**Hand-over after the visit to a regional grid operator**

They want a wheeled robot that patrols high-voltage substation yards on a mapped route and reads meters and switchgear with a visible-light camera and a thermal camera. Staff walk these rounds today. The operator runs and repairs the robots itself, with ordinary fitters and hand tools. Volume is 200 a year.

**Getting about**
- Gravel, trench lids and ramps to 12°, at 1.2 m/s; at least 80 mm of ground clearance.
- No wider than 650 mm. It must turn back on itself in a 1.2 m aisle.
- No higher than 1,150 mm in any camera position, for the cable bridges.
- At most 110 kg.
- Five hours' work per charge.

**Seeing**
- Both cameras look all round, and from 25° below level to 80° above.
- Allow 1 kg extra on each camera for heavier ones later.
- Readings continue at night, and in rain for the visible-light camera.

**Safety and surroundings**
- Outdoors all year, IP55.
- It needs an emergency stop, and must stop itself if it touches something in front or behind.
- A 150 N sideways push at its highest fixed point must not tip it.
- A dead robot must not roll off on a ramp, yet an authorised person must be able to push it away.

**Charging**
- The docks are already ordered: 36 V nominal, two spring contacts 76 mm apart and 244 mm above the ground, reaching 80 mm past the line where the robot stops.

**Upkeep**
- Battery and air filters, if any, are changed without disturbing the electronics.

**Money**
- They expect to pay about €40,000. That leaves us roughly €22,000 works cost, cameras included, and €30,000 for all tooling.

Processes and suppliers are open.

---

## What the yard asks of the wheels

I budget 90 kg but size the loads for 100 kg. A 12° ramp then pulls 100 × 9.81 × sin 12° = 204 N. Loose gravel may add a tenth of the weight, 98 N. On 340 mm tyres that is 302 × 0.17 / 4 = 13 N m a wheel.

Turning is harder. With a grip of 0.8, a wheel that scrubs sideways under a quarter of the weight needs up to 0.8 × 245 × 0.17 = 33 N m.

## Turning in a 1.2 m aisle

Steered front wheels would avoid the scrub. At 30° of lock, though, an 84 mm wide tyre sweeps 121 mm to each side of its centre. Inside 650 mm, and with 21 mm of air, that leaves a body only 124 mm wide between the front wheels, too little for two drives. Such a vehicle also can't turn on the spot.

So four fixed wheels turn the robot by skidding. Track is 530 mm, wheelbase 390 mm. The farthest corner, on the rear bumper, lies 531 mm from the middle, so it turns within 1.06 m.

## Four drives and a low battery

Each wheel has a 300 W, 3,000 rpm servo motor and a 40:1 reducer: 0.95 × 40 × 0.88 = 33 N m rated, 64 N m peak, and 75 rpm or 1.3 m/s. A spring-applied brake of 0.4 N m gives 16 N m at each wheel. Together the brakes hold 376 N, against 204 N on the ramp. Brakes of 0.85 N m would hold 800 N, but could lift the rear wheels if power failed at full speed.

Straight motor-reducers would cross the body at axle height, and at the rear that is exactly where the battery should lie. The pack would have to go above 200 mm, into the space of the electronics. Right-angle reducers, 76 mm wide with the motors upright, leave 7 mm on each side of the 156 mm pack.

The 25 mm C45 axle runs in two 6205 bearings 30 mm apart, in a turned aluminium housing. Scrub and wheel load bend it with about 47 N m. On the 21 mm left under the hub's keyway that is 47,000 / 909 = 52 MPa. The bearings carry this moment. The axle's stub slides in the reducer's hollow output and passes on torque alone.

## A body without moulds

Moulded lids and mast would use up the €30,000 of tooling at 200 robots a year. The body is therefore laser-cut and bent 5052 aluminium: 3 mm walls welded to a 6 mm floor, with 8 mm doublers behind the axle housings. The lids are 2 mm sheet.

Shapes that sheet can't give, namely wheels, pan base, tilt housing and rear cover, are sand cast in A356, which needs only patterns. Pod tubes and lamp barrel are sawn from extruded profile. Milled 6061 is kept for small precise pieces. The radio case is injection moulded, and its mould is the tool that this volume justifies least.

## One head for two cameras

Two separate tilting heads would need two drives and could drift apart. One hollow shaft carries both pods instead, each set by a dowel in a slot. Pan is endless, through a slip ring; tilt runs from -30° to +90°.

The reserve of 1 kg at each window, 140 mm ahead of the axis, asks 2 × 9.81 × 0.14 = 2.7 N m. A NEMA 23 stepper through a 2:1 belt and a 50:1 worm is rated at 12 N m in tilt and 9 N m in pan. In tilt that leaves 9.3 N m for the pods' own imbalance, which their estimated 7.5 kg would reach only 126 mm off the axis. The worm's lead angle is atan(1.25 / 17.5) = 4.1°, low enough to hold still without power, so the head needs no brakes.

The tilt axis lies 837 mm up. The visor's tip swings at 186 mm round it and reaches 1,023 mm. Raising the axis to the height limit would only lift the centre of mass.

A lamp serves night readings, and a wiper clears the camera's glass.

## Stopping on touch

Contact edges span both bumpers. The front one gives 19 mm before it goes solid. Near an obstacle the robot creeps at 0.15 m/s: 5 mm to switch, 3 mm of delay and 5.6 mm to stop at 2 m/s² make 13.6 mm. In reverse it keeps to 0.1 m/s and uses 9.5 of 13 mm. Four sonars, a ground sensor and the laser scanner tell it when to slow.

A key switch lifts the brakes from a small reserve battery, for as long as it is held.

A stop button low on the left rear corner is out of reach for anyone in front. Each front corner of the mast therefore has one too, 780 mm up, above the radio and clear of the aerials. All three lie in one loop.

## Air, water and cables

A sealed body would have to shed the heat of drives and electronics, for which I allow 200 W, through its skin. Two fans draw air through filters in the rear wall instead, and it leaves through the pedestal's back. Even at half their free flow, 64 m³/h, 200 W warms the air by about 10 K. All filters stand upright, and their mats change from outside. Apart from the windows', the foam gaskets are squeezed by a third, down to metal rings.

The head's cables rise through the air duct, pass the slip ring and enter the pods through the tilt shaft's 14 mm bore. Motor leads run under and beside the electronics shelf, the network leads above it.

## Building and repairing it

The welded box takes the drives first, then the floor equipment, the loaded electronics shelf and the battery. Head and mast are mounted on the deck, which is hoisted on and held by 12 screws. The wheels come last.

The pack slides out behind a rear door with seven screws; the electronics stay put. The door also carries the bumper and the docking contacts. A hatch with four knobs opens onto a service plate over the electronics. Motors, reducers, drivers, bearings, seals and worm wheels are bought, so the operator can reorder them.

With all that stands on it, the deck would need a hoist at every motor repair. So each lid is held on its posts by four screws beside the pedestal or mast, and at its sides by the handles. The pedestal's wings hang 59 mm above its four screws, so these are undone from the side with an angled key. Once all are out and the cables unplugged, two fitters can lift off the head with its pedestal, about 20 kg, then the mast, about 6 kg, and then the deck.

## Check against the brief

- Width: met, 622 mm over the wheel caps. The turning head stays within that.
- Turning: met, 1.06 m. On ground with good grip it can take the whole rated torque of the drives; at the 110 kg allowed it would take 0.8 × 270 × 0.17 = 37 N m a wheel, above the motors' 33 and, on a guessed grip, barely below the reducers' 40; their peak rating must be confirmed.
- Height: met, 1,023 mm at the worst tilt.
- Mass: to be weighed; a sum of the parts comes to about 101 kg, against the 90 kg budgeted, and the switched frames, the front scanner and any larger pack come on top.
- Ground clearance: met, 94 mm under the drain plugs.
- Speed: met, 1.3 m/s. Ramps: met on torque, 13 of 33 N m. Gravel and trench lids: to be tested.
- Five hours: to be tested, and doubtful. The 1,800 Wh pack allows 360 W on average; the 24 V circuits take up to 8.8 × 24 = 211 W and steady driving on gravel 98 × 1.2 / 0.88 = 134 W, before further losses. The pack must grow or the load shrink.
- Cameras: tilt range and 1 kg reserve met. The all-round view is missed in part, as mast and aerials hide some of what lies behind. May the robot turn round for those readings? I must ask the operator.
- Night and rain readings: to be tested.
- IP55: to be tested. Outdoors all year: missed in frost, when LiFePO4 can't be charged; the pack needs a heater.
- Push: met on the level, 150 × 0.905 = 136 N m against 90 × 9.81 × 0.265 = 234 N m. Across a 12° ramp a 470 mm track would leave almost nothing to spare; 530 mm adds 883 × 0.03 = 26 N m. It holds there if the centre of mass lies below (0.265 × cos 12° - 136 / 883) / sin 12° = 0.5 m, which is still to be worked out.
- Emergency stop: fitted, with three buttons; the performance level of its circuit, which has a single contactor, must still be calculated. Stop on touch: missed in part. The edges feel only what meets them, 151 to 181 mm up in front and 161 to 183 mm behind, and not what overhangs the bumpers, passes under them or grazes only the tyres, which stand a few millimetres farther out. Within that band it is met on paper at creep speed, to be tested. Each end needs a switched frame, wider than the tyres and from floor plate to head; how it clears dock, battery door, sensors and cameras has to be worked out.
- Holding on a ramp: met. Pushing by hand: missed for one person alone, as the key must be held 268 mm up meanwhile; a release at pushing height is needed, and the force is to be tested.
- Docks: met; the contacts lie 76 mm apart, 244 mm up and 57 mm behind the bumper's edge.
- Battery and filters: met.
- Repair with hand tools: missed in part; pressed-on bearings need a press, so spares must come as assembled units.
- Price, works cost and tooling: not costed, and to be quoted before release. Sheet, sand castings and bought drives serve it.

These weak spots remain:
- Turning on the spot on a 12° ramp can ask 45 N m or more of the lower wheels, and the reducers are rated at 40 N m. The drivers must cap their torque there, and the operator must say whether routes can avoid it.
- If power fails at full speed, the brakes grip at once. A test must show that the rear wheels stay down, above all downhill. On a 12° ramp only 376 - 204 = 172 N slow the robot, and it needs about 0.5 m to stop.
- An obstacle that the sensors miss is hit faster than the edges can absorb. An outdoor safety scanner in front must slow it to creep in time, which adds cost; above and below its one plane the hazard stays. How it sees past the switched frame, and how the drives are safely held to creep speed, has to be worked out.
- Four battery screws are reached from below, so the robot needs a stand. A clamp behind the rear door must replace them; how it also holds down the pack's front end has to be worked out.
- Looking back, the cameras see the mast and aerials.
- The thermal window has no wiper.
- The turning pods pass the mast's stop buttons with about 70 mm of air, and can strike a hand that reaches for one. The pan drive then pushes with up to 17 / 0.276 = 62 N; a test must show that this does no harm.

The switched frames, the front scanner, the battery clamp, the pack's heater and the higher brake release aren't in the model that follows; all five, and the energy for five hours, hold up its release.

design.py (build123d, millimetres) builds the pieces and their assembly, and ends with product, the parts list, where each made piece names the folder of its shop programs. Its other words: bodies: what moves as one, the first standing still; joins: how the copies of a body hold; joints: a tree, each at 0 in the pose drawn; flexible: thin and springy; couples: gears, screws, belts and cables; rolls: how it runs on the floor; cables: drawn only; order: each copy with the way it comes from, and how far; show: about six seconds of the product at work; along: threaded on before the wire is fixed; yearly: how many are made in a year; spec: the ratings, loads, sizes and flows of such a product; drives: what moves each axis; tools: tool points with their payload. Part 1 of 5:

FILE: design.py
"""Wheeled substation patrol robot: four skid-steered wheels, a pan-tilt head with two camera pods, and a laser mast."""
import math
from functools import cache

from build123d import *


X, Y, Z = Vector(1, 0, 0), Vector(0, 1, 0), Vector(0, 0, 1)
SIDES = (1, -1)
ON = (Align.CENTER, Align.CENTER, Align.MIN)
CUT = Mode.SUBTRACT

# Metric threads: coarse pitch, clearance hole (ISO 273), countersink (ISO 10642), socket key
PITCH = {3: 0.5, 4: 0.7, 5: 0.8, 6: 1, 8: 1.25, 16: 2}
CLEAR = {3: 3.4, 4: 4.5, 5: 5.5, 6: 6.6, 8: 9}
SINK = {3: 6.8, 4: 9, 5: 11.2, 8: 18}
KEY = {3: 2.5, 4: 3, 5: 4, 6: 5, 8: 6}
LEAD = 0.5  # lead-in chamfer of seats and spigots
EDGE_BREAK = 0.3  # on the open cut edges of sheet that is too large for the tumbler; brushed on before the coat
SEAT_FIT = 0.014  # bearing seats in aluminium are M7; those on shafts are k5 and drawn at their nominal size
CLINCH = {4: (5.4, 7.9, 2), 5: (6.4, 8.7, 2), 6: (8.7, 11, 4)}  # self-clinching nuts in thin sheet: hole, body and height
NUT_HOLE = {d: size[0] for d, size in CLINCH.items()}
SHIM_T = 0.5  # shims are chosen at assembly, from 0.3 to 0.7
DOWEL_D, DOWEL_L, DOWEL_TIGHT, DOWEL_LOOSE = 4, 14, 3.98, 4.02  # a dowel is pressed into one piece and slides into the other
DOWEL_SLOT, FOOT_DOWEL_SLOT = 5, 6  # of each pair of dowels one stands in a round hole, and one in a slot along their line, which takes up the stray of their pitch

# Gaskets are self-adhesive closed-cell EPDM foam, squeezed by a third; a ring round each screw, which the foam grips, sets the gap
GASKET_GAP, GASKET_T, GASKET_STOP_D = 2, 3, 10  # of the chassis and the pan base
SEAL_GAP, SEAL_T, SEAL_STOP_D = 1, 1.5, 8  # of the head and pods
BULGE, STOP_GRIP = 0.3, 0.4  # gaskets are cut this far inside the faces that they lie between, and their holes this much under the rings
BONDED_SEAL_T = 1  # under each screw head whose plain hole leads into the box

# Wheels
TYRE_D, TYRE_W, TRACK, WHEELBASE = 340, 84, 530, 390
AXLE_Z = TYRE_D / 2
AXLE_YS = (-WHEELBASE / 2, WHEELBASE / 2)
TREAD_BLOCKS, TREAD_DEPTH, TREAD_GROOVES = 56, 4, (-21, -7, 7, 21)
RIM_D, RIM_HALF, BEAD_D, BEAD_HALF, BARREL_D = 245, 40, 228, 34, 218  # 9 inch bead seat
WELL_D, WELL_BORE, WELL_ENDS, WELL_LEAD = 208, 199, (1, 22), 3  # the bead drops in here while the tyre is fitted
SPOKES, SPOKE_FACE, SPOKE_BACK, SPOKE_WEB, SPOKE_DRAFT = 5, 42, 27, 34, 5
LUG_PCD, LUG_POCKET_D, LUG_SEAT, WASHER_T, WHEEL_PAD, WHEEL_PAD_D = 84, 21, 28, 1.6, 14, 105
WHEEL_BORE, CAP_D = 50, 58
VALVE_AT, VALVE_HOLE = Rot(0, 0, 180 / SPOKES) * Location(Plane((WELL_D / 2, 0, sum(WELL_ENDS) / 2), z_dir=-X)), 11.3  # TR412 valve

# Axle units, measured outward from the robot's middle
AXLE_D, AXLE_STUB_D, AXLE_COLLAR_D, AXLE_END = 25, 18, 31, 306
HOUSING_D, HOUSING_FLANGE_D, HOUSING_FLANGE_T, HOUSING_END = 66, 108, 9, 231
WHEEL_BEARING_D, WHEEL_BEARING_W, WHEEL_BEARINGS_AT = 52, 15, (170, 200)  # bearing 6205
HOUSING_PCD, REDUCER_PCD, REDUCER_PILOT = 92, 85, 45
HUB_SEAL_D, HUB_FLANGE_D, HUB_FLANGE_T, HUB_WASHER_T, HUB_SPACER_T = 45, 98, 9, 6, 3
SEAL_BORE, SEAL_W = 58, 7  # lip seal 45 x 58 x 7, on the wheel hubs and the pan spindle
CIRCLIP_D, CIRCLIP_GROOVE, CIRCLIP_BACK, CIRCLIP_LUG = 55, 2.15, 4.7, 6.7  # DIN 472 52 x 2
STUB_KEY, HUB_KEY, TILT_KEY, PAN_KEY = (6, 40, 3.5), (8, 28, 4), (6, 18, 3.5), (6, 10, 3.5)  # DIN 6885: width, length and depth of the seat
KEY_FIT = 0.03  # seats are P9
CIRCLIP_AT = WHEEL_BEARINGS_AT[1] + WHEEL_BEARING_W
HUB_START, HUB_FACE = CIRCLIP_AT + HUB_SPACER_T, TRACK / 2 + WHEEL_PAD
AXLE_SHOULDER, AXLE_RELIEF = HUB_FACE - 0.5, 4
STUB_START, STUB_KEY_AT, HUB_KEY_AT = 112, 138, 232.5
STUB_END, STUB_FLOAT = WHEEL_BEARINGS_AT[0] - 6, 2  # the wheel bearings alone locate the axle; its greased stub slides in the reducer, whose output ends this far short of the collar
REDUCER_W, REDUCER_TOP, REDUCER_RATIO, INPUT_SCREW_AT = 76, 96, 40, 18
SERVO_W, SERVO_L, SERVO_PCD, SERVO_PLUGS = 60, 122, 70, (70, 105)  # 60 mm servo flange
SOCKET_D, SOCKET_L, PLUG_L, PLUG_THREAD, MOTOR_LEADS = 16, 12, 45, 8, (7, 5)  # M16 x 1 sockets for power and brake, and for the encoder; a plug stands this far beyond its socket

# Chassis box
WALL, FLOOR_T, RIM_T, RIM_W, DOUBLER_T, DOUBLER_W = 3, 6, 6, 20, 8, 130
BOX_HALF, BOX_Z0, BOX_Z1, BOX_SEAM_Y = 172, 100, 414, 25
BOX_FRONT, BOX_FRONT_HALF, BOX_FRONT_CORNER = -325, 118, -262
BOX_REAR, BOX_REAR_HALF, BOX_REAR_CORNER = 355, 132, 315
BOX_SIDE = [(BOX_FRONT_HALF, BOX_FRONT), (BOX_HALF, BOX_FRONT_CORNER), (BOX_HALF, BOX_REAR_CORNER), (BOX_REAR_HALF, BOX_REAR)]
FLOOR_Z = BOX_Z0 + FLOOR_T
DOUBLER_AT = BOX_HALF - WALL - DOUBLER_T
CROSS_Y, CROSS_TOP, CROSS_FLANGE = 123, 290, 30
BATTERY_WAY, BATTERY_WAY_Z = (168, 168, 6), 192  # through the rear wall and the cross members
DOOR, DOOR_T = (224, 196, 6), 4
DOOR_Y, DOOR_Z = BOX_REAR + GASKET_GAP + DOOR_T, BOX_Z0 + DOOR[1] / 2
DOOR_BUMPER_SCREWS, DOOR_SCREWS = [(-100, 133), (100, 133)], [(-100, 210), (100, 210), (-100, 286), (0, 286), (100, 286)]
DRAINS, DRAIN_THREAD = [(-70, -295), (145, 290)], 12  # M12 x 1.5
SWITCH_Z, PANEL_HOLE, DEVICE_DEPTH, PANEL_SEAL_GAP = 318, 22.3, 47, 0.8  # 22 mm control devices, each on a rubber washer 1 thick
RESET_Z = 268  # reset button and brake release
CHARGE_Z, CHARGE_X, CHARGE_T, CONTACT_T, CONTACT_PITCH, CONTACT_SLEEVE_D = 244, 38, 10, 5, 24, 8
TERMINALS = [(s * CHARGE_X + k * CONTACT_PITCH / 2, 0) for s in SIDES for k in SIDES]
CHARGE_PLATE, CHARGE_WINDOW = (172, 52, 6), (128, 26, 6)
CHARGE_SCREWS = [(x, z) for x in (-76, 76) for z in (-16, 16)]

# Bumpers
BUMPER_BOLTS, BUMPER_LEAD_Z = [(x, z) for x in (-86, 86) for z in (133, 165)], 139
GROUND_SENSOR, GROUND_SENSOR_DIP, EDGE_LEAD_X = (70, 32, 30), 11, 62  # under the platform, where it looks out below the safety edge
FRONT_LEADS = [(0, BUMPER_LEAD_Z), (EDGE_LEAD_X, BUMPER_LEAD_Z)]
PLATFORM_Z, PLATFORM_T, PLATFORM_FLANGE_HALF, PLATFORM_FLANGE_Z = 185, 4, 112, 122
PLATFORM_FRONT, PLATFORM_R, PLATFORM_HALF = -458, 800, 292
PLATFORM_SHOULDER, PLATFORM_DRAIN = (218, -382), (97, -420)
RAIL_H, RAIL_T, RAIL_ANGLE = 25, 3, 42.5
EDGE_H, EDGE_DEPTH, REAR_EDGE_H, REAR_EDGE_DEPTH = 30, 26, 22, 20
EDGE_WALL = 3.5  # the edges give 19 in front and 13 behind before they go solid
GUSSET_X, GUSSET_T, GUSSET_L = 100, 6, 110
GUARD_X, GUARD_Y, GUARD_TIP_Z = 131, -392, 100
GUARD_SCREWS = [(-372, 168), (-358, 150)]
REAR_BAR_Y, REAR_BAR_Z, REAR_BAR_HALF, REAR_EDGE_LEAD_Z = 415, 184, 305, 168

# Equipment in the box: length, width, height and place
BATTERY, BATTERY_Y, TRAY_T, TRAY_H, MAT_T = (156, 380, 160), 142, 2, 40, 3  # the pack lies between the rear drives, against the weight of the head
BATTERY_Z, BATTERY_PLUG, BATTERY_PLUG_Z = FLOOR_Z + TRAY_T + MAT_T, (48, 24, 3), 168
TRAY_SCREWS, TRAY_PLAY = [(x, y) for x in (-60, 60) for y in (-140, 140)], 0.5
PACK_SCREWS, PACK_THREAD, PACK_RING_D = [(x, y) for x in (-60, 60) for y in (-100, 100)], 16, 16  # from below into the pack's inserts, over steel rings in the mat
PAD, PAD_T, PAD_X, PAD_Z = (24, 96, 3), 12, 63, 163
BRIDGE_HALF, BRIDGE_T, BRIDGE_LIP, BRIDGE_WAY, BRIDGE_WAY_AT = 144, 3, 20, (20, 42, 6), (1, -85)
BRIDGE_Z = CROSS_TOP + BRIDGE_T
BRIDGE_SCREWS = [(x, s * (CROSS_Y + 19)) for x in (-120, 0, 120) for s in SIDES]
ON_BRIDGE = {"Computer": ((100, 160, 55), (-74, -45)), "Network switch": ((96, 60, 30), (-74, 90)), "Converter": ((96, 60, 34), (64, 90)),
             "Safety relay": ((50, 40, 70), (98, 14)), "Fuse block": ((50, 54, 30), (24, 14))}
ON_FLOOR = {"Servo driver": ((76, 50, 110), [(s * 122, y) for y in (-58, 58) for s in SIDES], 90), "Inertial unit": ((30, 36, 22), [(0, -102)], 0), "Contactor": ((64, 52, 66), [(0, -230)], 0),
            "Battery socket": ((70, 22, 80), [(0, -63)], 0), "Charge guard": ((64, 26, 24), [(105, 284)], 90), "Reserve battery": ((60, 36, 80), [(-104, 284)], 90)}
EAR, EAR_T = 10, 3
CONTROL_BOARD, CONTROL_BOARD_AT, HEAD_BOARD, BOARD_T, BOARD_INSET, STANDOFF = (110, 90), (72, -72), (100, 80), 1.6, 5, 8
CONTROL_PLUGS = {"supply": (-4, 37), "right fan": (-36, 37), "left fan": (-20, 37), "right drives": (32, 37), "left drives": (33, -37), "computer": (-47, 8), "safety relay": (48, 10), "brake release": (48, -12),
                 "battery": (-47, 24), "ground sensor": (-47, -8), "dock": (-47, -22), **{f"sonar {k + 1}": (-36 + 16 * k, -37) for k in range(4)}}
HEAD_PLUGS = {"thermal pod": (-30, 37), "camera pod": (-7, 37), "tilt motor": (18, 37), "pan motor": (-28, -37), "pan sensor": (-11, -37), "slip ring": (16, -37), "tilt sensor": (-47, -10)}

# Cooling: two fans draw air through filters in the rear wall; it passes battery, electronics and motors, rises through a duct into the pedestal, and leaves through a filter on its back.
# All three filters stand upright, and their mats are changed from outside
FAN, FAN_T, FAN_BORE, FAN_PITCH, FILTER, FILTER_T = 80, 25, 76, 71.5, 90, 16
FANS, AIR_WAY, AIR_DUCT_D = [(s * 50, 346) for s in SIDES], 76, 86
OUTLET, OUTLET_T, OUTLET_BORE, OUTLET_PITCH, OUTLET_Z = 124, 12, 114, 105, 567  # for a 120 mm fan

# Deck and lids
DECK_T, DECK_FLANGE, DECK_FRONT, DECK_REAR = 4, 32, BOX_FRONT, 353
DECK_Z = BOX_Z1 + GASKET_GAP + DECK_T
LID_T, LID_HALF, LID_Z0, LID_Z1, LID_SLOPE, HATCH_Z = 2, 204, 393, 483, 47, 452
LID_RUN = 1 / math.tan(math.radians(LID_SLOPE))
LID_TOP_HALF = LID_HALF - (LID_Z1 - LID_Z0) * LID_RUN
DECK_HALF = LID_HALF - (DECK_Z - LID_Z0) * LID_RUN - LID_T / math.sin(math.radians(LID_SLOPE))
FRONT_LID_RIM, FRONT_LID_TOP = [(134, -351), (LID_HALF, -286), (LID_HALF, -88)], (100, -277, -105)
REAR_LID_RIM, REAR_LID_TOP = [(158, 381), (LID_HALF, 331), (LID_HALF, 155)], (102, 298, 155)
HATCH_FRONT, HATCH_REAR = -85, 153
VENT_D, VENT_PITCH, VENT_Z, ACCESS_D = 42, 73, 437, 17
BAFFLE_Y, BAFFLE_HALF, BAFFLE_SCREWS = -271, 100, [(-25, -256), (25, -256)]
ACCESS_X, ACCESS_YS = 135, (-205, 245)
ACCESS_REAR = (70, 342)
DECK_SCREWS = [(s * x, y) for s in SIDES for x, y in [(VENT_PITCH, -312), *((ACCESS_X, y) for y in ACCESS_YS), (158, -60), (158, 130), ACCESS_REAR]]
FIXING_DOWN = 18  # handles and knobs stand this far down the deck's flange
HANDLE_D, HANDLE_SPAN, HANDLE_H, HANDLE_R, HANDLE_YS, KNOB_YS = 14, 100, 32, 21, (-186, 232), (-48, 116)
HANDLE_SEAT, HANDLE_LIP, HANDLE_POCKET_D = 8, 14, 10.5
SERVICE, SERVICE_Y, SERVICE_LAP = (260, 204), 33, 17
SERVICE_SCREWS = [(x * (SERVICE[0] + SERVICE_LAP) / 2, y * (SERVICE[1] + SERVICE_LAP) / 2) for x in (-1, 0, 1) for y in (-1, 0, 1) if x or y]
POST, POST_THREAD, PLATE_T, CABLE_WAY, DUCT_D = 30, 22, 8, 40, 50
POST_H, PLATE_Z = LID_Z1 - LID_T - DECK_Z, LID_Z1 + PLATE_T
DUCT_L, AIR_DUCT_L = PLATE_Z + 2 - DECK_Z, PLATE_Z + PLATE_T + 4 - DECK_Z

# Pedestal
PAN_Y, TILT_Z = -190, 837
PEDESTAL_HALF, PEDESTAL_DEPTH, PEDESTAL_TOP, PEDESTAL_T, FACE_T, FACE_R = 81, 170, 643, 2, 3, 2
WING_HALF, WING_Z0, WING_Z1 = 158, 550, 603
PEDESTAL_STEP = 3  # the upper frame stands proud of the shell, whose two halves meet in the middle of each side
PANEL_W = PEDESTAL_DEPTH / 2 - FACE_T
SONAR_XS, SONAR_Z, SONAR_THREAD = (-125, -74, 74, 125), 576, 18  # M18 x 1 sensor barrels
MICROPHONE_X = SONAR_XS[-1]
FOOT_PCD, FOOT_SPOT_D, FOOT_SEAT = 116, 11, 7.5
FOOT_OPENING, FOOT_DOWELS, FOOT_DOWEL_OUT, FOOT_DOWEL_DEPTH = (100, 100, 10), [(57, 40), (-57, -40)], 7, 6
FRONT_POSTS = [(x, PAN_Y + y) for x in (-100, 100) for y in (-42, 62)]  # beside the pedestal, where an angled key reaches their screws under the wings

# Mast
MAST_T, MAST_HALF, MAST_FRONT_HALF, MAST_FRONT, MAST_REAR, MAST_TOP = 2.5, 92, 64, 165, 250, 905
MAST_Y = 210
MAST_SIDE = [(MAST_FRONT_HALF, MAST_FRONT), (MAST_HALF, MAST_FRONT + MAST_HALF - MAST_FRONT_HALF), (MAST_HALF, MAST_REAR)]
MAST_SCREWS = [(x, MAST_Y + y) for x in (-55, 55) for y in (-20, 20)]
MAST_BACK_Y, MAST_BACK_ZS, MAST_PLUG_Z, MAST_STOP_Z = MAST_REAR - 18, (525, 703, 880), 845, 780
REAR_POSTS = [(x, y) for x in (-100, 100) for y in (173, 260)]
LASER, LASER_Z, LASER_GAP = (102, 100, 170), 728, 10
LASER_SCREWS = [(MAST_REAR + 26, LASER_Z + z) for z in (18, 58)]
BRACKET_SCREWS = [(x, LASER_Z + z) for x in (-30, 30) for z in (16, 60)]
LASER_CABLE_Z, LASER_CABLES, MAST_CABLES = 690, [(-2.5, 0, 6), (4, 0, 4)], [(-8, 6, 6), (10, -4, 5), (2, 12, 4), (13, 5, 4), (-2, -9, 5)]
RADIO, RADIO_X, RADIO_Z, RADIO_CAP = (62, 56, 168), 33, 530, (122, 60, 22)
RADIO_SCREWS = [(RADIO_X + x, RADIO_Z + z) for x in (-18, 18) for z in (14, 154)]
RADIO_CAP_Z = RADIO_Z + RADIO[2] + 0.5
RADIO_CAP_SCREWS, RADIO_CAP_EAR = [(x, 716) for x in (-56, 56)], (11, 4, 28)
RADIO_CABLE_Z = 580
RADIO_WALL = 2.5  # inside corners are rounded with half of it, the bosses' roots with a quarter
AERIAL_BOX, AERIAL_BEVEL, AERIAL_Y, AERIAL_Z, AERIAL_L = (42, 44, 72), (15, 28), 236, 596, 215
AERIAL_SCREWS = [(AERIAL_Y - 30, AERIAL_Z + z) for z in (-24, 24)]
N_THREAD, N_PITCH, N_FLATS, N_PANEL, N_OUT, N_TAIL, N_NUT_T = 15.875, 1.058, 19, 4, 14, 21, 3  # N bulkhead socket, 5/8-24 UNEF, from the top of its box

# Pan base, from its underside
BASE_Z, BASE_H, BASE_W, BASE_FLANGE_W, BASE_FLANGE_T, BASE_WALL, BASE_TOP_T, BASE_RIB_AT = PEDESTAL_TOP + GASKET_GAP, 49, 102, 130, 9, 6, 11, 14

# Head, from the point where the pan and tilt axes cross
HEAD_HALF, HEAD_TOP, HEAD_BOTTOM, HEAD_FRONT, HEAD_CHIN, HEAD_SEAM, HEAD_REAR = 87, 84.5, -133.5, -80, 14, 78, 118
DRUM_Y, DRUM_Z, DRUM_R, DRAFT = -8, -9, 92, 1
LAND_Y = 10  # behind this the sides are milled flat, as a datum
HEAD_WALL, HEAD_SIDE_WALL, HEAD_FLANGE_T = 4, 3.5, 8
BOSS_D, BOSS_H = 88, 7  # inside the housing, round the pan and tilt seats
OPENING_HALF, OPENING_Z0, OPENING_Z1 = 71, -113, 64  # milled, as the drives pass it with 1.5 to spare
COVER_SCREWS, COVER_SEAT = [(x, z) for x in (-76, 76) for z in (-120, 72)], 101
GEAR_PLATE_T, GEAR_PLATE_SCREWS, GEAR_PLATE_DOWELS = 5, [(x, z) for x in (-76, 76) for z in (-85, 45)], [(-76, -20), (76, -20)]
GEAR_PLATE_HALF, GEAR_PLATE_Z0, GEAR_PLATE_Z1 = 81, -110, 62  # 4 clear of the cover's cast posts
GEAR_PLATE_WAYS, FORK_Z, FORK_SCREWS = [(45, 42), (50, -94)], -76, [(35, -62), (45, -62)]
HEAD_BOARD_Z, NAME_PLATE, NAME_PLATE_T, NAME_PLATE_Z = -15, (70, 29), 1, -96

# Pan cartridge
SPINDLE_D, SPINDLE_FOOT_D, SPINDLE_BORE, SPINDLE_Z0, SPINDLE_Z1 = 40, 45, 22.5, -147, -89.5
SPINDLE_FOOT_PCD, SPINDLE_TOP_PCD, SPINDLE_CAP_D, SPINDLE_CAP_T, HOME_R = 35, 32, 60, 4, 26
PAN_BEARING_D, PAN_BEARING_W, PAN_BEARINGS_AT = 52, 7, (-131, -112)  # bearing 61808
SNAP_RING_D, SNAP_RING_W, SNAP_RING_T, SNAP_GROOVE = 53.5, 2.3, 1.5, 1.6  # snap ring SB 52; it has no lugs, and clears the spindle by 2
PAN_SEAT, PAN_HUB_Z0, PAN_HUB_D, PAN_FLANGE_D, PAN_FLANGE_T, PAN_HUB_PCD = -131, -142, 67, 88, 5, 77
PAN_SEAL_AT = PAN_HUB_Z0 + 1  # 2 above the base

# Worm drives
MODULE, WHEEL_TEETH, WHEEL_W, WHEEL_D, WORM_D, WORM_L, BACKLASH = 1.25, 50, 12, 66, 17.5, 30, 0.025
WORM_LEAD = math.pi * MODULE
WORM_Y = (MODULE * WHEEL_TEETH + WORM_D) / 2
PAN_WORM_Z, TILT_WORM_X, WORM_SENSE = -95, -55, {"pan": -1, "tilt": -1}
PAN_KEY_AT, SLIP_RING_Z = PAN_WORM_Z - 0.5, PAN_WORM_Z + WHEEL_W / 2 + SPINDLE_CAP_T
BLOCK_HALF, BLOCK_W, WORM_BEARING_D, WORM_BEARING_W, WORM_SHAFT_D, WORM_END = 32, 28, 22, 7, 8, -54  # bearing 608
BLOCK_FOOT = HEAD_SEAM - WORM_Y - SHIM_T  # the shim under it sets the mesh; it is picked by gauging the wheel's throat from the housing's flange
WORM_SHOULDER = BLOCK_HALF - SHIM_T - WORM_BEARING_W
BLOCK_END_SCREWS, BLOCK_TIP_SCREWS, BLOCK_FOOT_SCREWS = [(20, -8), (20, 8)], [(-10, -10), (-10, 10)], [(0, -15), (0, 15)]
BLOCK_DOWELS, RETAINER_T = [(0, -25), (0, 25)], 3
END_PLATE_HALF, END_PLATE_FLANK = BLOCK_W / 2 + 1.5, BLOCK_W / 2 + 0.5  # motor plate and retainer are narrower toward the housing's flange
MOTOR_PLATE_T, STEPPER_W, STEPPER_L, STEPPER_PITCH, STEPPER_PILOT = 4, 56.4, 41, 47.1, 38.1  # NEMA 23
BELT_PITCH, BELT_TEETH, PULLEY_TEETH, BELT_CENTRES = 2, 75, (40, 20), 44.5  # GT2
STEPPER_AT = (8, math.sqrt(BELT_CENTRES**2 - 8**2))
PULLEY_AT, PULLEY_L = WORM_END, 16

# Tilt shaft
SHAFT_D, SHAFT_END_D, SHAFT_BORE, SHAFT_MIDDLE_D, SHAFT_HALF = 25, 24.97, 14, 30, 114
SHAFT_PORT, SHAFT_PORT_X, SHAFT_SLOT_DEPTH = (36, 12), 28, 4
TILT_BEARING_D, TILT_BEARING_W, TILT_BEARING_AT, TILT_SLIDE = 47, 12, 67.5, 0.03  # bearing 6005; its outer ring slides into the seat, and is bedded in a retaining compound that lets go at 150 C
TILT_HUB_D, TILT_HUB_W = 40, 2 * (TILT_BEARING_AT - HUB_SPACER_T + TILT_WORM_X)
SHAFT_SHOULDER = TILT_WORM_X + TILT_HUB_W / 2
CARRIER_SHOULDER = TILT_BEARING_AT + TILT_BEARING_W + SHIM_T  # the shims take up the shaft's end play
CARRIER_SEAT, CARRIER_D, CARRIER_FLANGE_D, CARRIER_FLANGE_T, CARRIER_PCD = 84, 67, 88, 5, 77  # the finished shaft passes through the carrier's seat
ORING_AT, ORING_GROOVE = 96, (21.9, 2.5)
TILT_RANGE, OVERRUN = [-30, 90], 3  # the hard stops lie this far beyond the range
TRIP_X, TRIP_T, TRIP_FLAT, TRIP_LOBE_R, TRIP_HEEL_R = 61, 8, 13, 32.5, 24
STOP_PIN_D, STOP_PIN_L, STOP_PIN_R, STOP_PIN_WIDE = 6, 20, 28.5, 6  # the last is the angle from the pin's middle to its flank
STOP_PIN_ANGLE = 360 - TILT_RANGE[1] - OVERRUN - STOP_PIN_WIDE
TRIP_LOBE = STOP_PIN_ANGLE + TILT_RANGE[0] - OVERRUN - STOP_PIN_WIDE

# Pods, from the point where the tilt axis crosses the pod's own
POD_X, POD_R, POD_WALL, POD_FLAT, POD_CROWN = 159, 67, 2.5, 60.5, 61
POD_KNEE, POD_BOTTOM, POD_BOTTOM_HALF = -35, -68, 40
POD_FRONT, POD_REAR, POD_FACE, POD_CAP_L, POD_CAP_R, POD_CAP_T, POD_CAP_SEAT = -130, 110, -140, 23, 6, 3, 11
POD_LAND, POD_LAND_BOSS, POD_CAP_WALL = 7, 7.5, 8.5  # the gasket lies on a land this wide round a spigot of the bezel or cap
VISOR_TOP, VISOR_BOTTOM = -174, -144
POD_SCREWS = [(s * x, z) for s in SIDES for x, z in ((53, 26), (49, -45))]
WINDOW_D, WINDOW_FLANGE_D, WINDOW_LIP, GERMANIUM_D, GERMANIUM_CLEAR = 82, 88, 4, 70, 50
WINDOW_CLAMP_T, HOOD_T = 3, 1.5
WINDOW_SCREWS = [(s * 27, z) for s in SIDES for z in (-44, 44)]
CLAMP_T, CLAMP_SCREW_Z, CLAMP_SCREWS = 15, -21, [(y, z) for y in (-24, -38) for z in (-7, -26)]
SLED, SLED_T, SLED_Y, SLED_SCREWS, CAMERA_SCREWS = (50, 120, 30), 4, -45, (-45, 45), (-20, 20)
CAMERA_LENGTHS = (90, 120)
CLAMP_X, CLAMP_TOP, CLAMP_DOWEL_L = POD_X - POD_FLAT + CLAMP_T / 2, 19, 10
POD_FLOOR = POD_BOTTOM + 3.5
POD_SHAFT_HOLE, POD_SHAFT_LEAD = SHAFT_D + 0.2, 1.5
WIPER_AT, WIPER_PARK, WIPER_T, BLADE_ENDS, BLADE_H, SPINE_T = (-50, -18), 22, 6, (14, 79), 4, 1
WIPER_NOSE, WIPER_BODY, WIPER_FLANGE_T, WIPER_EARS = 8, (14, 44), 3, (14, -11)  # two unequal ears clock the motor, and with it the stroke
LEAF_W, LEAF_T, LEAF_SCREW_AT, LEAF_PRELOAD = 7, 0.3, 8, 5  # the leaf is bent so many degrees further than it sits, and presses with about 1 N
LAMP_D, LAMP_Z, LAMP_BORE, LAMP_FLAT, LAMP_RIBS = 55, 99, 42, 26, 28
LAMP_FRONT, LAMP_BARREL_Y0, LAMP_BARREL_Y1, LAMP_REAR = -122, -90, -4, 12
LAMP_FOOT_Y0, LAMP_FOOT_Y1, LAMP_SCREWS, LAMP_FOOT_SCREWS, LAMP_CABLE_Y = -62, 42, (-52, -20), (20, 34), -36


# ---------------------------------------------------------------- sketches and features that many pieces share

def circle_of(pcd, count, start=0):
    """Points on a pitch circle."""
    return [(pcd / 2 * math.cos(a := math.radians(start + 360 * k / count)), pcd / 2 * math.sin(a)) for k in range(count)]


def polar(r, angle):
    return circle_of(2 * r, 1, angle)[0]


def square_of(w, h):
    return [(x * w / 2, y * h / 2) for x in SIDES for y in SIDES]


def at_x(points, x):
    return [(x, y, z) for y, z in points]


def at_y(points, y):
    return [(x, y, z) for x, z in points]


def at_z(points, z):
    return [(x, y, z) for x, y in points]


def both_sides(points):
    """An outline from its +x half."""
    return [*points, *((-x, *rest) for x, *rest in reversed(points))]


def across_y(y):
    """The sketch plane with x and z as its axes, at this y; its normal is -y."""
    return Plane.XZ.offset(-y)


def outline(points, radius=0):
    """A polygon whose corners are rounded by their third number, or by radius."""
    with BuildSketch() as sketch:
        Polygon(*[p[:2] for p in points], align=None)
        for p in points:
            if r := (p[2] if len(p) > 2 else radius):
                fillet(sketch.vertices().sort_by_distance((p[0], p[1], 0))[0], r)
    return sketch.sketch


def shifted(points, by, closed=False):
    """The line through these points, moved to its left."""
    p = [Vector(*q) for q in points]
    left = [Z.cross(b - a).normalized() for a, b in zip(p, p[1:] + p[:closed])]
    pairs = zip([left[-1 if closed else 0], *left], [*left, left[-1]])
    return [tuple(q + (a + b) * by / (1 + a.dot(b)))[:2] for q, (a, b) in zip(p, pairs)]


def bent(points, t, radius=None):
    """The section of a bent sheet that lies left of the line through these points, with an inside radius of t or the one given."""
    turns, r = [(Vector(*b) - Vector(*a)).cross(Vector(*c) - Vector(*b)).Z > 0 for a, b, c in zip(points, points[1:], points[2:])], radius or t
    near = [0, *(r + t if left else r for left in turns), 0]
    far = [0, *(r if left else r + t for left in turns), 0]
    return outline([(*p, r) for p, r in zip(points, near)] + [(*p, r) for p, r in zip(shifted(points, t), far)][::-1])


def half_section(points):
    """The section of a turned piece from (diameter, z) corners; a third number chamfers that corner."""
    p, corners = [Vector(q[0] / 2, q[1]) for q in points], []
    for k, q in enumerate(points):
        corners += [p[k] + (n - p[k]).normalized() * q[2] for n in (p[k - 1], p[(k + 1) % len(p)])] if len(q) > 2 else [p[k]]
    return Plane.XZ * outline([(c.X, c.Y) for c in corners])


def holes(points, way, d, depth):
    """Holes that start at these points and go this way."""
    with Locations(*[Plane(p, z_dir=way) for p in points]):
        Cylinder(d / 2, depth, align=ON, mode=CUT)


def tapped(points, way, d, depth):
    """Blind threads, with the tap drill's run-on."""
    holes(points, way, d, depth)
    holes(points, way, d - PITCH[d], depth + 2 * PITCH[d])


def countersunk(points, way, d, depth):
    holes(points, way, CLEAR[d], depth)
    with Locations(*[Plane(p, z_dir=way) for p in points]):
        Cone(SINK[d] / 2, d / 2, (SINK[d] - d) / 2, align=ON, mode=CUT)


def block(x0, x1, y0, y1, z0, z1, mode=Mode.ADD):
    with Locations(((x0 + x1) / 2, (y0 + y1) / 2, (z0 + z1) / 2)):
        Box(abs(x1 - x0), abs(y1 - y0), abs(z1 - z0), mode=mode)


def boss(points, way, d, length):
    with Locations(*[Plane(p, z_dir=way) for p in points]):
        Cylinder(d / 2, length, align=ON)


def break_edges(sheet, t, where=lambda edge: True):
    """Breaks the cut edges along both skins of a sheet t thick; holes too small for a finger stay square."""
    normals = {}
    for face in sheet.faces():
        for edge in face.edges():
            normals.setdefault(edge, []).append(face.normal_at(edge @ 0.5))
    square = [edge for edge, sides in normals.items() if sides[0].get_angle(sides[-1]) > 60]
    chamfer([edge for edge in square if round(edge.length, 2) != t and not (edge.is_closed and edge.radius < 6) and where(edge)], EDGE_BREAK)


def rounded(w, h, r, centre=(0, 0)):
    return outline([(centre[0] + x * w / 2, centre[1] + y * h / 2) for x, y in ((1, 1), (-1, 1), (-1, -1), (1, -1))], r)


def slot(length, width, centre=(0, 0), angle=0):
    with BuildSketch() as sketch:
        with Locations(centre):
            SlotOverall(length, width, rotation=angle)
    return sketch.sketch


def dowel_slot(pair, length=DOWEL_SLOT):
    """The slot for the second of two dowels; it points at the first."""
    (x0, y0), (x1, y1) = pair
    return slot(length, DOWEL_LOOSE, pair[1], math.degrees(math.atan2(y1 - y0, x1 - x0)))


def ear_holes(size, centre=(0, 0), turn=0):
    """The screws in the two ears of a bought case."""
    ys = (-size[1] / 2 + 10, size[1] / 2 - 10) if size[1] > 100 else (0,)
    return [tuple(Vector(centre) + Vector(s * (size[0] + EAR) / 2, y).rotate(Axis.Z, turn))[:2] for s in SIDES for y in ys]


def fan_screws(centres):
    return [(u + x, v + y) for u, v in centres for x, y in square_of(FAN_PITCH, FAN_PITCH)]


def board_holes(size, centre=(0, 0)):
    return [(centre[0] + x, centre[1] + y) for x, y in square_of(size[0] - 2 * BOARD_INSET, size[1] - 2 * BOARD_INSET)]


def slope_normal(side):
    return Vector(side * math.sin(math.radians(LID_SLOPE)), 0, math.cos(math.radians(LID_SLOPE)))


def on_slope(side, ys, under=0):
    """Points on the lid's side where handles and knobs are fixed, or this far under its skin."""
    down = Vector(side * math.cos(math.radians(LID_SLOPE)), 0, -math.sin(math.radians(LID_SLOPE)))
    return [Vector(side * DECK_HALF, y, DECK_Z) + down * FIXING_DOWN + slope_normal(side) * (LID_T - under) for y in ys]


def handle_feet(y):
    return y - HANDLE_SPAN / 2, y + HANDLE_SPAN / 2


def handle_screws():
    return [y for handle in HANDLE_YS for y in handle_feet(handle)]


def rear_corner(side, z=SWITCH_Z):
    """The middle of a rear corner of the box, facing out."""
    return Plane((side * (BOX_HALF + BOX_REAR_HALF) / 2, (BOX_REAR + BOX_REAR_CORNER) / 2, z), x_dir=Z, z_dir=(side, 1, 0))


def mast_corner(side, z=MAST_STOP_Z):
    """The middle of a front corner of the mast, facing out."""
    return Plane((side * (MAST_HALF + MAST_FRONT_HALF) / 2, MAST_FRONT + (MAST_HALF - MAST_FRONT_HALF) / 2, z), x_dir=Z, z_dir=(side, -1, 0))


# ---------------------------------------------------------------- chassis box

def box_inside(by=0):
    return shifted(both_sides(BOX_SIDE), WALL + by, closed=True)


def axle_holes(y):
    """The housing's spigot and screws in both side walls; oversize, as the doubler places the housing."""
    holes([(-BOX_HALF, y, AXLE_Z)], X, HOUSING_D + 2, 2 * BOX_HALF)
    holes([(-BOX_HALF, y + u, AXLE_Z + v) for u, v in circle_of(HOUSING_PCD, 4) + circle_of(REDUCER_PCD, 4, 45)], X, 7.5, 2 * BOX_HALF)


def tray_screws():
    return [(x, BATTERY_Y + y) for x, y in TRAY_SCREWS]


def pack_screws():
    return [(x, BATTERY_Y + y) for x, y in PACK_SCREWS]


def ground_sensor_screws():
    return ear_holes(GROUND_SENSOR, FRONT_LEADS[0])


def make_floor(brushed=True):
    with BuildPart() as floor:
        extrude(outline(box_inside(), WALL), FLOOR_T)
        holes(at_z([p for size, places, turn in ON_FLOOR.values() for c in places for p in ear_holes(size, c, turn)] + tray_screws(), 0), Z, 4, FLOOR_T)
        holes(at_z(pack_screws(), 0), Z, CLEAR[8], FLOOR_T)
        holes(at_z(DRAINS, 0), Z, DRAIN_THREAD, FLOOR_T)
        if brushed:
            chamfer(floor.edges().group_by(Axis.Z)[0], EDGE_BREAK)
    return floor.part


def wall_foot(edge):
    return edge.center().Z < FLOOR_Z


def make_front_wall(brushed=True):
    with BuildPart() as wall:
        extrude(Plane.XY.offset(BOX_Z0) * bent(both_sides([(BOX_HALF, BOX_SEAM_Y), *BOX_SIDE[1::-1]])[::-1], WALL), BOX_Z1 - BOX_Z0)
        axle_holes(AXLE_YS[0])
        holes(at_y(BUMPER_BOLTS, BOX_FRONT), Y, NUT_HOLE[6], WALL)
        holes(at_y(ground_sensor_screws(), BOX_FRONT), Y, NUT_HOLE[4], WALL)
        holes(at_y(FRONT_LEADS, BOX_FRONT), Y, 10, WALL)  # leads of the ground sensor and the safety edge
        if brushed:
            break_edges(wall, WALL, wall_foot)
    return wall.part


def make_rear_wall(brushed=True):
    with BuildPart() as wall:
        extrude(Plane.XY.offset(BOX_Z0) * bent(both_sides([(BOX_HALF, BOX_SEAM_Y), *BOX_SIDE[2:]]), WALL), BOX_Z1 - BOX_Z0)
        axle_holes(AXLE_YS[1])
        for seat in (rear_corner(side, z) for side in SIDES for z in (SWITCH_Z, RESET_Z)):
            holes([seat.origin], -seat.z_dir, PANEL_HOLE, WALL)
        extrude(across_y(BOX_REAR) * rounded(*BATTERY_WAY, (0, BATTERY_WAY_Z)), WALL, mode=CUT)
        holes(at_y(DOOR_SCREWS + DOOR_BUMPER_SCREWS, BOX_REAR), -Y, NUT_HOLE[6], WALL)
        holes(at_y(FANS, BOX_REAR), -Y, FAN_BORE, WALL)
        holes(at_y(fan_screws(FANS), BOX_REAR), -Y, CLEAR[4], WALL)
        if brushed:
            break_edges(wall, WALL, wall_foot)
    return wall.part


def charge_screws():
    return [(x, CHARGE_Z + z) for x, z in CHARGE_SCREWS]


def make_battery_door():
    """Carries the rear bumper and the docking contacts; the pack slides out behind it"""
    with BuildPart() as door:
        extrude(across_y(DOOR_Y) * rounded(*DOOR, (0, DOOR_Z)), DOOR_T)
        holes(at_y(DOOR_SCREWS + DOOR_BUMPER_SCREWS, DOOR_Y), -Y, CLEAR[6], DOOR_T)
        holes([(0, DOOR_Y, BUMPER_LEAD_Z)], -Y, 10, DOOR_T)
        extrude(across_y(DOOR_Y) * rounded(*CHARGE_WINDOW, (0, CHARGE_Z)), DOOR_T, mode=CUT)
        holes(at_y(charge_screws(), DOOR_Y), -Y, NUT_HOLE[4], DOOR_T)
    return door.part


def make_door_gasket():
    with BuildPart() as gasket:
        extrude(across_y(BOX_REAR) * rounded(DOOR[0] - 2 * BULGE, DOOR[1] - 2 * BULGE, DOOR[2], (0, DOOR_Z)), -GASKET_T)
        extrude(across_y(BOX_REAR) * rounded(*BATTERY_WAY, (0, BATTERY_WAY_Z)), -GASKET_T, mode=CUT)
        holes(at_y(DOOR_SCREWS + DOOR_BUMPER_SCREWS, BOX_REAR), Y, GASKET_STOP_D - STOP_GRIP, GASKET_T)
    return gasket.part


def rim_frame(outside):
    """The frame round the box's mouth, with lugs for the deck's screws."""
    with BuildSketch() as frame:
        add(outside)
        add(outline(box_inside(RIM_W), 8), mode=CUT)
        for side in SIDES:
            for y in ACCESS_YS:
                add(rounded(38, 24, 8, (side * (ACCESS_X + 8), y)))
    return frame.sketch


def make_top_rim():
    with BuildPart() as rim:
        extrude(rim_frame(outline(box_inside(), WALL)), RIM_T)
        holes(at_z(DECK_SCREWS, 0), Z, 5, RIM_T)
    return rim.part


def deck_plan():
    """The deck's flat part; at the front it covers the wall's top, so that no water stands against the gasket."""
    half = DECK_HALF - 2 * DECK_T
    front = DECK_FRONT + (half - BOX_FRONT_HALF) * (BOX_FRONT_CORNER - BOX_FRONT) / (BOX_HALF - BOX_FRONT_HALF)
    return both_sides([(BOX_FRONT_HALF, DECK_FRONT), (half, front), (half, DECK_REAR - half + BOX_REAR_HALF), (BOX_REAR_HALF, DECK_REAR)])


def make_deck_gasket():
    with BuildPart() as gasket:
        extrude(rim_frame(outline(shifted(deck_plan(), BULGE, closed=True), 2 * WALL)), GASKET_T)
        holes(at_z(DECK_SCREWS, 0), Z, GASKET_STOP_D - STOP_GRIP, GASKET_T)
    return gasket.part


def make_doubler():
    with BuildPart() as plate:
        half, foot = DOUBLER_W / 2, FLOOR_Z - AXLE_Z
        extrude(outline([(half, foot), (half, half, 20), (-half, half, 20), (-half, foot)]), DOUBLER_T)
        holes([(0, 0, 0)], Z, HOUSING_D + 0.4, DOUBLER_T)
        holes(at_z(circle_of(REDUCER_PCD, 4, 45), 0), Z, CLEAR[6], DOUBLER_T)
        holes(at_z(circle_of(HOUSING_PCD, 4), 0), Z, 6, DOUBLER_T)
    return plate.part


def make_cross_member():
    with BuildPart() as member:
        extrude(Plane.YZ * bent([(CROSS_Y + CROSS_FLANGE, CROSS_TOP), (CROSS_Y, CROSS_TOP), (CROSS_Y, FLOOR_Z)], WALL), BOX_HALF - WALL, both=True)
        extrude(across_y(CROSS_Y + WALL) * rounded(BATTERY_WAY[0], 2 * (BATTERY_WAY_Z + BATTERY_WAY[1] / 2 - FLOOR_Z), BATTERY_WAY[2], (0, FLOOR_Z)), WALL, mode=CUT)
        for s in SIDES:  # air for the servo drivers
            extrude(across_y(CROSS_Y + WALL) * rounded(40, 110, 15, (s * 126, BATTERY_WAY_Z)), WALL, mode=CUT)
        holes(at_z([p for p in BRIDGE_SCREWS if p[1] > 0], CROSS_TOP), -Z, NUT_HOLE[4], WALL)
    return member.part


def make_battery_tray():
    """Guides the pack onto its socket, and stops it at the front."""
    with BuildPart() as tray:
        half, front = BATTERY[0] / 2 + TRAY_PLAY + TRAY_T, -BATTERY[1] / 2
        extrude(across_y(-front) * bent([(-half, TRAY_H), (-half, 0), (half, 0), (half, TRAY_H)], TRAY_T), BATTERY[1] - 3 * TRAY_T)
        extrude(Plane.YZ * bent([(front - TRAY_T, TRAY_H), (front - TRAY_T, 0), (front + 3 * TRAY_T, 0)], TRAY_T), half - 10, both=True)
        holes(at_z(TRAY_SCREWS, 0), Z, CLEAR[4], TRAY_T)
        holes(at_z(PACK_SCREWS, 0), Z, CLEAR[8] + 1, TRAY_T)
        extrude(rounded(90, 240, 20), TRAY_T, mode=CUT)
    return tray.part


def bridge_ears():
    return [p for size, centre in ON_BRIDGE.values() for p in ear_holes(size, centre)]


def make_bridge():
    with BuildPart() as bridge:
        extrude(Plane.XZ * bent([(-BRIDGE_HALF, BRIDGE_LIP), (-BRIDGE_HALF, 0), (BRIDGE_HALF, 0), (BRIDGE_HALF, BRIDGE_LIP)], BRIDGE_T), CROSS_Y + CROSS_FLANGE, both=True)
        for p in BRIDGE_SCREWS:  # slots take up the stray of the welded cross members
            extrude(slot(CLEAR[4] + 3, CLEAR[4] + 0.3, p, 90), BRIDGE_T, mode=CUT)
        extrude(rounded(*BRIDGE_WAY, BRIDGE_WAY_AT), BRIDGE_T, mode=CUT)  # the power cables pass here
        holes(at_z(bridge_ears(), 0), Z, NUT_HOLE[4], BRIDGE_T)
        holes(at_z(board_holes(CONTROL_BOARD, CONTROL_BOARD_AT), 0), Z, 3, BRIDGE_T)
    return bridge.part


def make_battery_pad():
    with BuildPart() as pad:
        extrude(rounded(*PAD), PAD_T)  # squeezed by a quarter
    return pad.part


def make_battery_mat():
    """The pack slides on it; the heads of the tray's screws keep it in place."""
    with BuildPart() as mat:
        extrude(rounded(BATTERY[0] - 6, BATTERY[1] - 6, 5), MAT_T)
        holes(at_z(TRAY_SCREWS, 0), Z, 8.2, MAT_T)
        holes(at_z(PACK_SCREWS, 0), Z, PACK_RING_D + 0.4, MAT_T)
    return mat.part


def make_charge_insulator():
    with BuildPart() as plate:
        extrude(rounded(*CHARGE_PLATE), CHARGE_T)
        holes(at_z(CHARGE_SCREWS, 0), Z, CLEAR[4], CHARGE_T)
        holes(at_z(TERMINALS, 0), Z, CONTACT_SLEEVE_D + 0.2, CHARGE_T)
    return plate.part


def make_charge_gasket():
    with BuildPart() as gasket:
        extrude(rounded(CHARGE_PLATE[0] - 2 * BULGE, CHARGE_PLATE[1] - 2 * BULGE, CHARGE_PLATE[2]), GASKET_T)
        extrude(rounded(*CHARGE_WINDOW), GASKET_T, mode=CUT)
        holes(at_z(CHARGE_SCREWS, 0), Z, GASKET_STOP_D - STOP_GRIP, GASKET_T)
    return gasket.part


def make_charge_contact():
    with BuildPart() as contact:
        extrude(rounded(50, 32, 4), CONTACT_T)
        countersunk([(k * CONTACT_PITCH / 2, 0, CONTACT_T) for k in SIDES], -Z, 5, CONTACT_T)
    return contact.part

# ---------------------------------------------------------------- bumpers

def make_platform(brushed=True):
    with BuildPart() as platform:
        root, tip_y = BOX_FRONT - 4 * PLATFORM_T, PLATFORM_FRONT + PLATFORM_R - math.sqrt(PLATFORM_R**2 - PLATFORM_HALF**2)
        extrude(Plane.YZ * bent([(BOX_FRONT, PLATFORM_FLANGE_Z), (BOX_FRONT, PLATFORM_Z), (root, PLATFORM_Z)], PLATFORM_T), PLATFORM_FLANGE_HALF, both=True)
        with BuildSketch(Plane.XY.offset(PLATFORM_Z)) as plate:
            with BuildLine():
                Polyline(both_sides([(PLATFORM_HALF, tip_y), (PLATFORM_HALF - 6, PLATFORM_SHOULDER[1] - 4), PLATFORM_SHOULDER, (PLATFORM_FLANGE_HALF + 22, root + 6), (PLATFORM_FLANGE_HALF + 5, root + 6), (PLATFORM_FLANGE_HALF + 5, root)]))
                ThreePointArc((PLATFORM_HALF, tip_y), (0, PLATFORM_FRONT), (-PLATFORM_HALF, tip_y))
            make_face()
            fillet(plate.vertices().filter_by(lambda v: abs(v.X) > 200), 5)
        extrude(amount=PLATFORM_T, dir=-Z)
        holes([(*PLATFORM_DRAIN, PLATFORM_Z)], -Z, 28, PLATFORM_T)
        holes(at_y(BUMPER_BOLTS, BOX_FRONT), -Y, CLEAR[6], PLATFORM_T)
        holes(at_y(ground_sensor_screws(), BOX_FRONT), -Y, CLEAR[4] + 0.3, PLATFORM_T)
        holes(at_y(FRONT_LEADS, BOX_FRONT), -Y, 10, PLATFORM_T)
        if brushed:
            break_edges(platform, PLATFORM_T)
    return platform.part


def along_bumper(section):
    """A section (outward, up) swept along the platform's curved edge."""
    revolve(Rot(0, 0, -90 - RAIL_ANGLE / 2) * (Plane.XZ * Pos(PLATFORM_R - 1, 0) * section), Axis.Z, RAIL_ANGLE)


def make_edge_rail():
    with BuildPart() as rail:
        along_bumper(rounded(RAIL_T, RAIL_H, 0, (-RAIL_T / 2, -RAIL_H / 2)))
    return rail.part


def make_gusset():
    with BuildPart() as gusset:
        back, top = BOX_FRONT - PLATFORM_T, PLATFORM_Z - PLATFORM_T
        extrude(Plane.YZ * outline([(back, PLATFORM_FLANGE_Z + 6), (back, top - 6), (back - 6, top), (back - GUSSET_L, top), (back - GUSSET_L, top - 14), (back - 36, PLATFORM_FLANGE_Z + 6)]), GUSSET_T / 2, both=True)
        holes(at_x(GUARD_SCREWS, -GUSSET_T / 2), X, 4, GUSSET_T)
    return gusset.part


def make_guard(side=1):
    """The pointed guard under the platform that meets a kerb first."""
    with BuildPart() as guard:
        root, top, knee = GUSSET_X + GUSSET_T / 2, PLATFORM_Z - PLATFORM_T - 5, GUARD_TIP_Z + 34
        edge = 2 * GUARD_X - root - 2 * LID_T
        extrude(Plane.XY.offset(knee + 6) * bent([(root, GUARD_Y + 44), (root, GUARD_Y), (edge, GUARD_Y)], LID_T), top - knee - 6)
        extrude(across_y(GUARD_Y + LID_T) * outline([(edge, knee + 6), (root + 4 * LID_T, knee + 6), (root + 4 * LID_T, knee - 4), (GUARD_X, GUARD_TIP_Z - 1, 2), (edge, knee)]), LID_T)
        holes(at_x(GUARD_SCREWS, root), X, CLEAR[4], LID_T)
        if side < 0:
            mirror(about=Plane.YZ, mode=Mode.REPLACE)
    return guard.part


def make_left_guard():
    return make_guard(1)


def make_right_guard():
    return make_guard(-1)


def make_rear_bumper(brushed=True):
    with BuildPart() as bumper:
        extrude(Plane.YZ * bent([(REAR_BAR_Y, REAR_BAR_Z - REAR_EDGE_H - 2), (REAR_BAR_Y, REAR_BAR_Z), (DOOR_Y, REAR_BAR_Z), (DOOR_Y, PLATFORM_FLANGE_Z)], WALL), REAR_BAR_HALF, both=True)
        for s in SIDES:  # clear of the tyres
            extrude(outline([(s * DOOR[0] / 2, DOOR_Y), (s * DOOR[0] / 2, DOOR_Y + 12), (s * 190, BOX_REAR + 26), (s * REAR_BAR_HALF, BOX_REAR + 32), (s * REAR_BAR_HALF, DOOR_Y)]), REAR_BAR_Z, mode=CUT)
        holes(at_y(DOOR_BUMPER_SCREWS, DOOR_Y), Y, CLEAR[6], WALL)
        holes([(0, DOOR_Y, BUMPER_LEAD_Z)], Y, 10, WALL)
        holes([(0, REAR_BAR_Y, REAR_EDGE_LEAD_Z)], -Y, 6.5, WALL)
        if brushed:
            break_edges(bumper, WALL)
    return bumper.part


# ---------------------------------------------------------------- axles and wheels

def make_bearing_housing():
    with BuildPart() as housing:
        flange, clip, seat, seal = BOX_HALF + HOUSING_FLANGE_T, CIRCLIP_AT, WHEEL_BEARING_D - SEAT_FIT, HOUSING_END - 1 - SEAL_W
        revolve(half_section([
            (REDUCER_PILOT, DOUBLER_AT, LEAD), (HOUSING_D, DOUBLER_AT, 1), (HOUSING_D, BOX_HALF), (HOUSING_FLANGE_D, BOX_HALF, LEAD), (HOUSING_FLANGE_D, flange, LEAD),
            (HOUSING_D, flange), (HOUSING_D, HOUSING_END, 1), (SEAL_BORE, HOUSING_END, 1), (SEAL_BORE, seal), (seat, seal, LEAD),
            (seat, clip + CIRCLIP_GROOVE), (CIRCLIP_D, clip + CIRCLIP_GROOVE), (CIRCLIP_D, clip), (seat, clip),
            (seat, WHEEL_BEARINGS_AT[0]), (REDUCER_PILOT, WHEEL_BEARINGS_AT[0])]), Axis.Z)
        holes(at_z(circle_of(HOUSING_PCD, 4) + circle_of(REDUCER_PCD, 4, 45), flange), -Z, CLEAR[6], HOUSING_FLANGE_T)
    return housing.part


def keyseat(shaft_d, width, length, depth, z):
    """A closed seat for a DIN 6885 key, open toward +x."""
    extrude(Plane.YZ.offset(shaft_d / 2 - depth) * slot(length, width - KEY_FIT, (0, z), 90), 2 * depth, mode=CUT)


def make_axle():
    with BuildPart() as axle:
        collar, shoulder = WHEEL_BEARINGS_AT[0], AXLE_SHOULDER
        revolve(half_section([
            (0, STUB_START), (AXLE_STUB_D - 0.02, STUB_START, 1), (AXLE_STUB_D - 0.02, STUB_END), (AXLE_COLLAR_D, STUB_END, LEAD), (AXLE_COLLAR_D, collar, LEAD), (AXLE_D, collar),
            (AXLE_D, shoulder, LEAD), (13, shoulder), (13, shoulder + AXLE_RELIEF), (16, shoulder + AXLE_RELIEF), (16, AXLE_END, 1), (0, AXLE_END)]), Axis.Z)
        keyseat(AXLE_STUB_D, *STUB_KEY, STUB_KEY_AT)
        keyseat(AXLE_D, *HUB_KEY, HUB_KEY_AT)
    return axle.part


def spacer(bore, outside, length):
    with BuildPart() as ring:
        revolve(half_section([(bore, 0, 0.3), (outside, 0, 0.3), (outside, length, 0.3), (bore, length, 0.3)]), Axis.Z)
    return ring.part


def make_axle_spacer():
    return spacer(AXLE_D + 0.2, AXLE_COLLAR_D, WHEEL_BEARINGS_AT[1] - WHEEL_BEARINGS_AT[0] - WHEEL_BEARING_W)


def make_hub_spacer():
    """Bears on a bearing's inner ring alone."""
    with BuildPart() as ring:
        Cylinder(31.5 / 2, HUB_SPACER_T, align=ON)
        holes([(0, 0, 0)], Z, AXLE_D + 0.3, HUB_SPACER_T)
    return ring.part


def make_hub():
    with BuildPart() as hub:
        back, nose = HUB_FACE - HUB_FLANGE_T, HUB_FACE + 6
        revolve(half_section([
            (AXLE_D + 0.02, HUB_START, LEAD), (HUB_SEAL_D - 3, HUB_START), (HUB_SEAL_D, HUB_START + 3), (HUB_SEAL_D, back), (HUB_FLANGE_D, back, LEAD), (HUB_FLANGE_D, HUB_FACE, LEAD),
            (WHEEL_BORE - 0.1, HUB_FACE), (WHEEL_BORE - 0.1, nose, 1), (41, nose, LEAD), (41, HUB_FACE), (AXLE_D + 0.02, HUB_FACE, LEAD)]), Axis.Z)
        block(0, AXLE_D / 2 + 3.3, -4, 4, HUB_START, HUB_FACE, CUT)  # keyway DIN 6885, 8 wide
        holes(at_z(circle_of(LUG_PCD, SPOKES), HUB_FACE), -Z, 8, HUB_FLANGE_T)
    return hub.part


def wheel_windows():
    """The opening and the recess inside each twin spoke and the window between two of them, each at its floor."""
    inside, recess = outline([(57, -7, 3), (80, -8.5, 3), (80, 8.5, 3), (57, 7, 3)]), outline([(78, -8, 2), (104, -10, 3), (104, 10, 3), (78, 8, 2)])
    with BuildSketch() as between:
        with BuildLine():
            r, a = BARREL_D / 2 - 0.5, math.radians(19.5)
            Polyline((r * math.cos(a), r * math.sin(a)), (50, 4.5), (50, -4.5), (r * math.cos(a), -r * math.sin(a)))
            ThreePointArc((r * math.cos(a), -r * math.sin(a)), (r, 0), (r * math.cos(a), r * math.sin(a)))
        make_face()
        fillet(between.vertices(), 3)
    return [Pos(0, 0, z) * Rot(0, 0, 360 * (k + half) / SPOKES) * window for k in range(SPOKES) for half, z, window in ((0, SPOKE_BACK, inside), (0, SPOKE_WEB, recess), (0.5, SPOKE_BACK, between.sketch))]


def cut_windows(height):
    for window in wheel_windows():
        extrude(window, height, taper=-SPOKE_DRAFT, mode=CUT)


def barrel_inside():
    """The cast face behind the spokes and under the well."""
    return [(WHEEL_PAD_D + 2, SPOKE_BACK), (WELL_BORE, SPOKE_BACK), (WELL_BORE + 1.5, WELL_ENDS[0] - 4), (BARREL_D + 2, WELL_ENDS[0] - 5.5)]


def make_wheel():
    with BuildPart() as wheel:
        well = [(BEAD_D, WELL_ENDS[0], WELL_LEAD), *((WELL_D, z) for z in WELL_ENDS), (BEAD_D, WELL_ENDS[1], WELL_LEAD)]
        revolve(half_section([
            (WHEEL_BORE, WHEEL_PAD, 1), (WHEEL_PAD_D, WHEEL_PAD), *barrel_inside(), (BARREL_D + 4, -RIM_HALF, 1), (RIM_D, -RIM_HALF, 1), (RIM_D, -BEAD_HALF, 1),
            (BEAD_D, -BEAD_HALF), *well, (BEAD_D, BEAD_HALF), (RIM_D, BEAD_HALF, 1), (RIM_D, SPOKE_FACE, 2), (RIM_D - 13, SPOKE_FACE), (RIM_D - 25, SPOKE_FACE - 3), (120, SPOKE_FACE), (WHEEL_BORE, SPOKE_FACE, 1)]), Axis.Z)
        cut_windows(SPOKE_FACE - SPOKE_BACK + 1)
        holes(at_z(circle_of(LUG_PCD, SPOKES), SPOKE_FACE), -Z, LUG_POCKET_D, SPOKE_FACE - LUG_SEAT)
        holes(at_z(circle_of(LUG_PCD, SPOKES), SPOKE_FACE), -Z, CLEAR[8], SPOKE_FACE)
        holes(at_z(circle_of(LUG_PCD - 8, SPOKES, 180 / SPOKES), SPOKE_FACE), -Z, 5, 4)
        holes([VALVE_AT.position], Plane(VALVE_AT).z_dir, VALVE_HOLE, 6)
    return wheel.part


def make_wheel_cap():
    with BuildPart() as cap:
        revolve(half_section([(0, 0), (WHEEL_BORE - 4, 0), (WHEEL_BORE - 4, -7), (WHEEL_BORE + 0.09, -7, 1), (WHEEL_BORE + 0.09, 0), (CAP_D, 0), (CAP_D, 2), (CAP_D - 10, 4), (0, 4)]), Axis.Z)
    return cap.part


# ---------------------------------------------------------------- deck and lids

def post_and_cable_holes(posts, centre, z, depth, post_d=CLEAR[8], way_d=DUCT_D + 1):
    holes(at_z(posts, z), -Z, post_d, depth)
    holes([(0, centre, z)], -Z, way_d, depth)
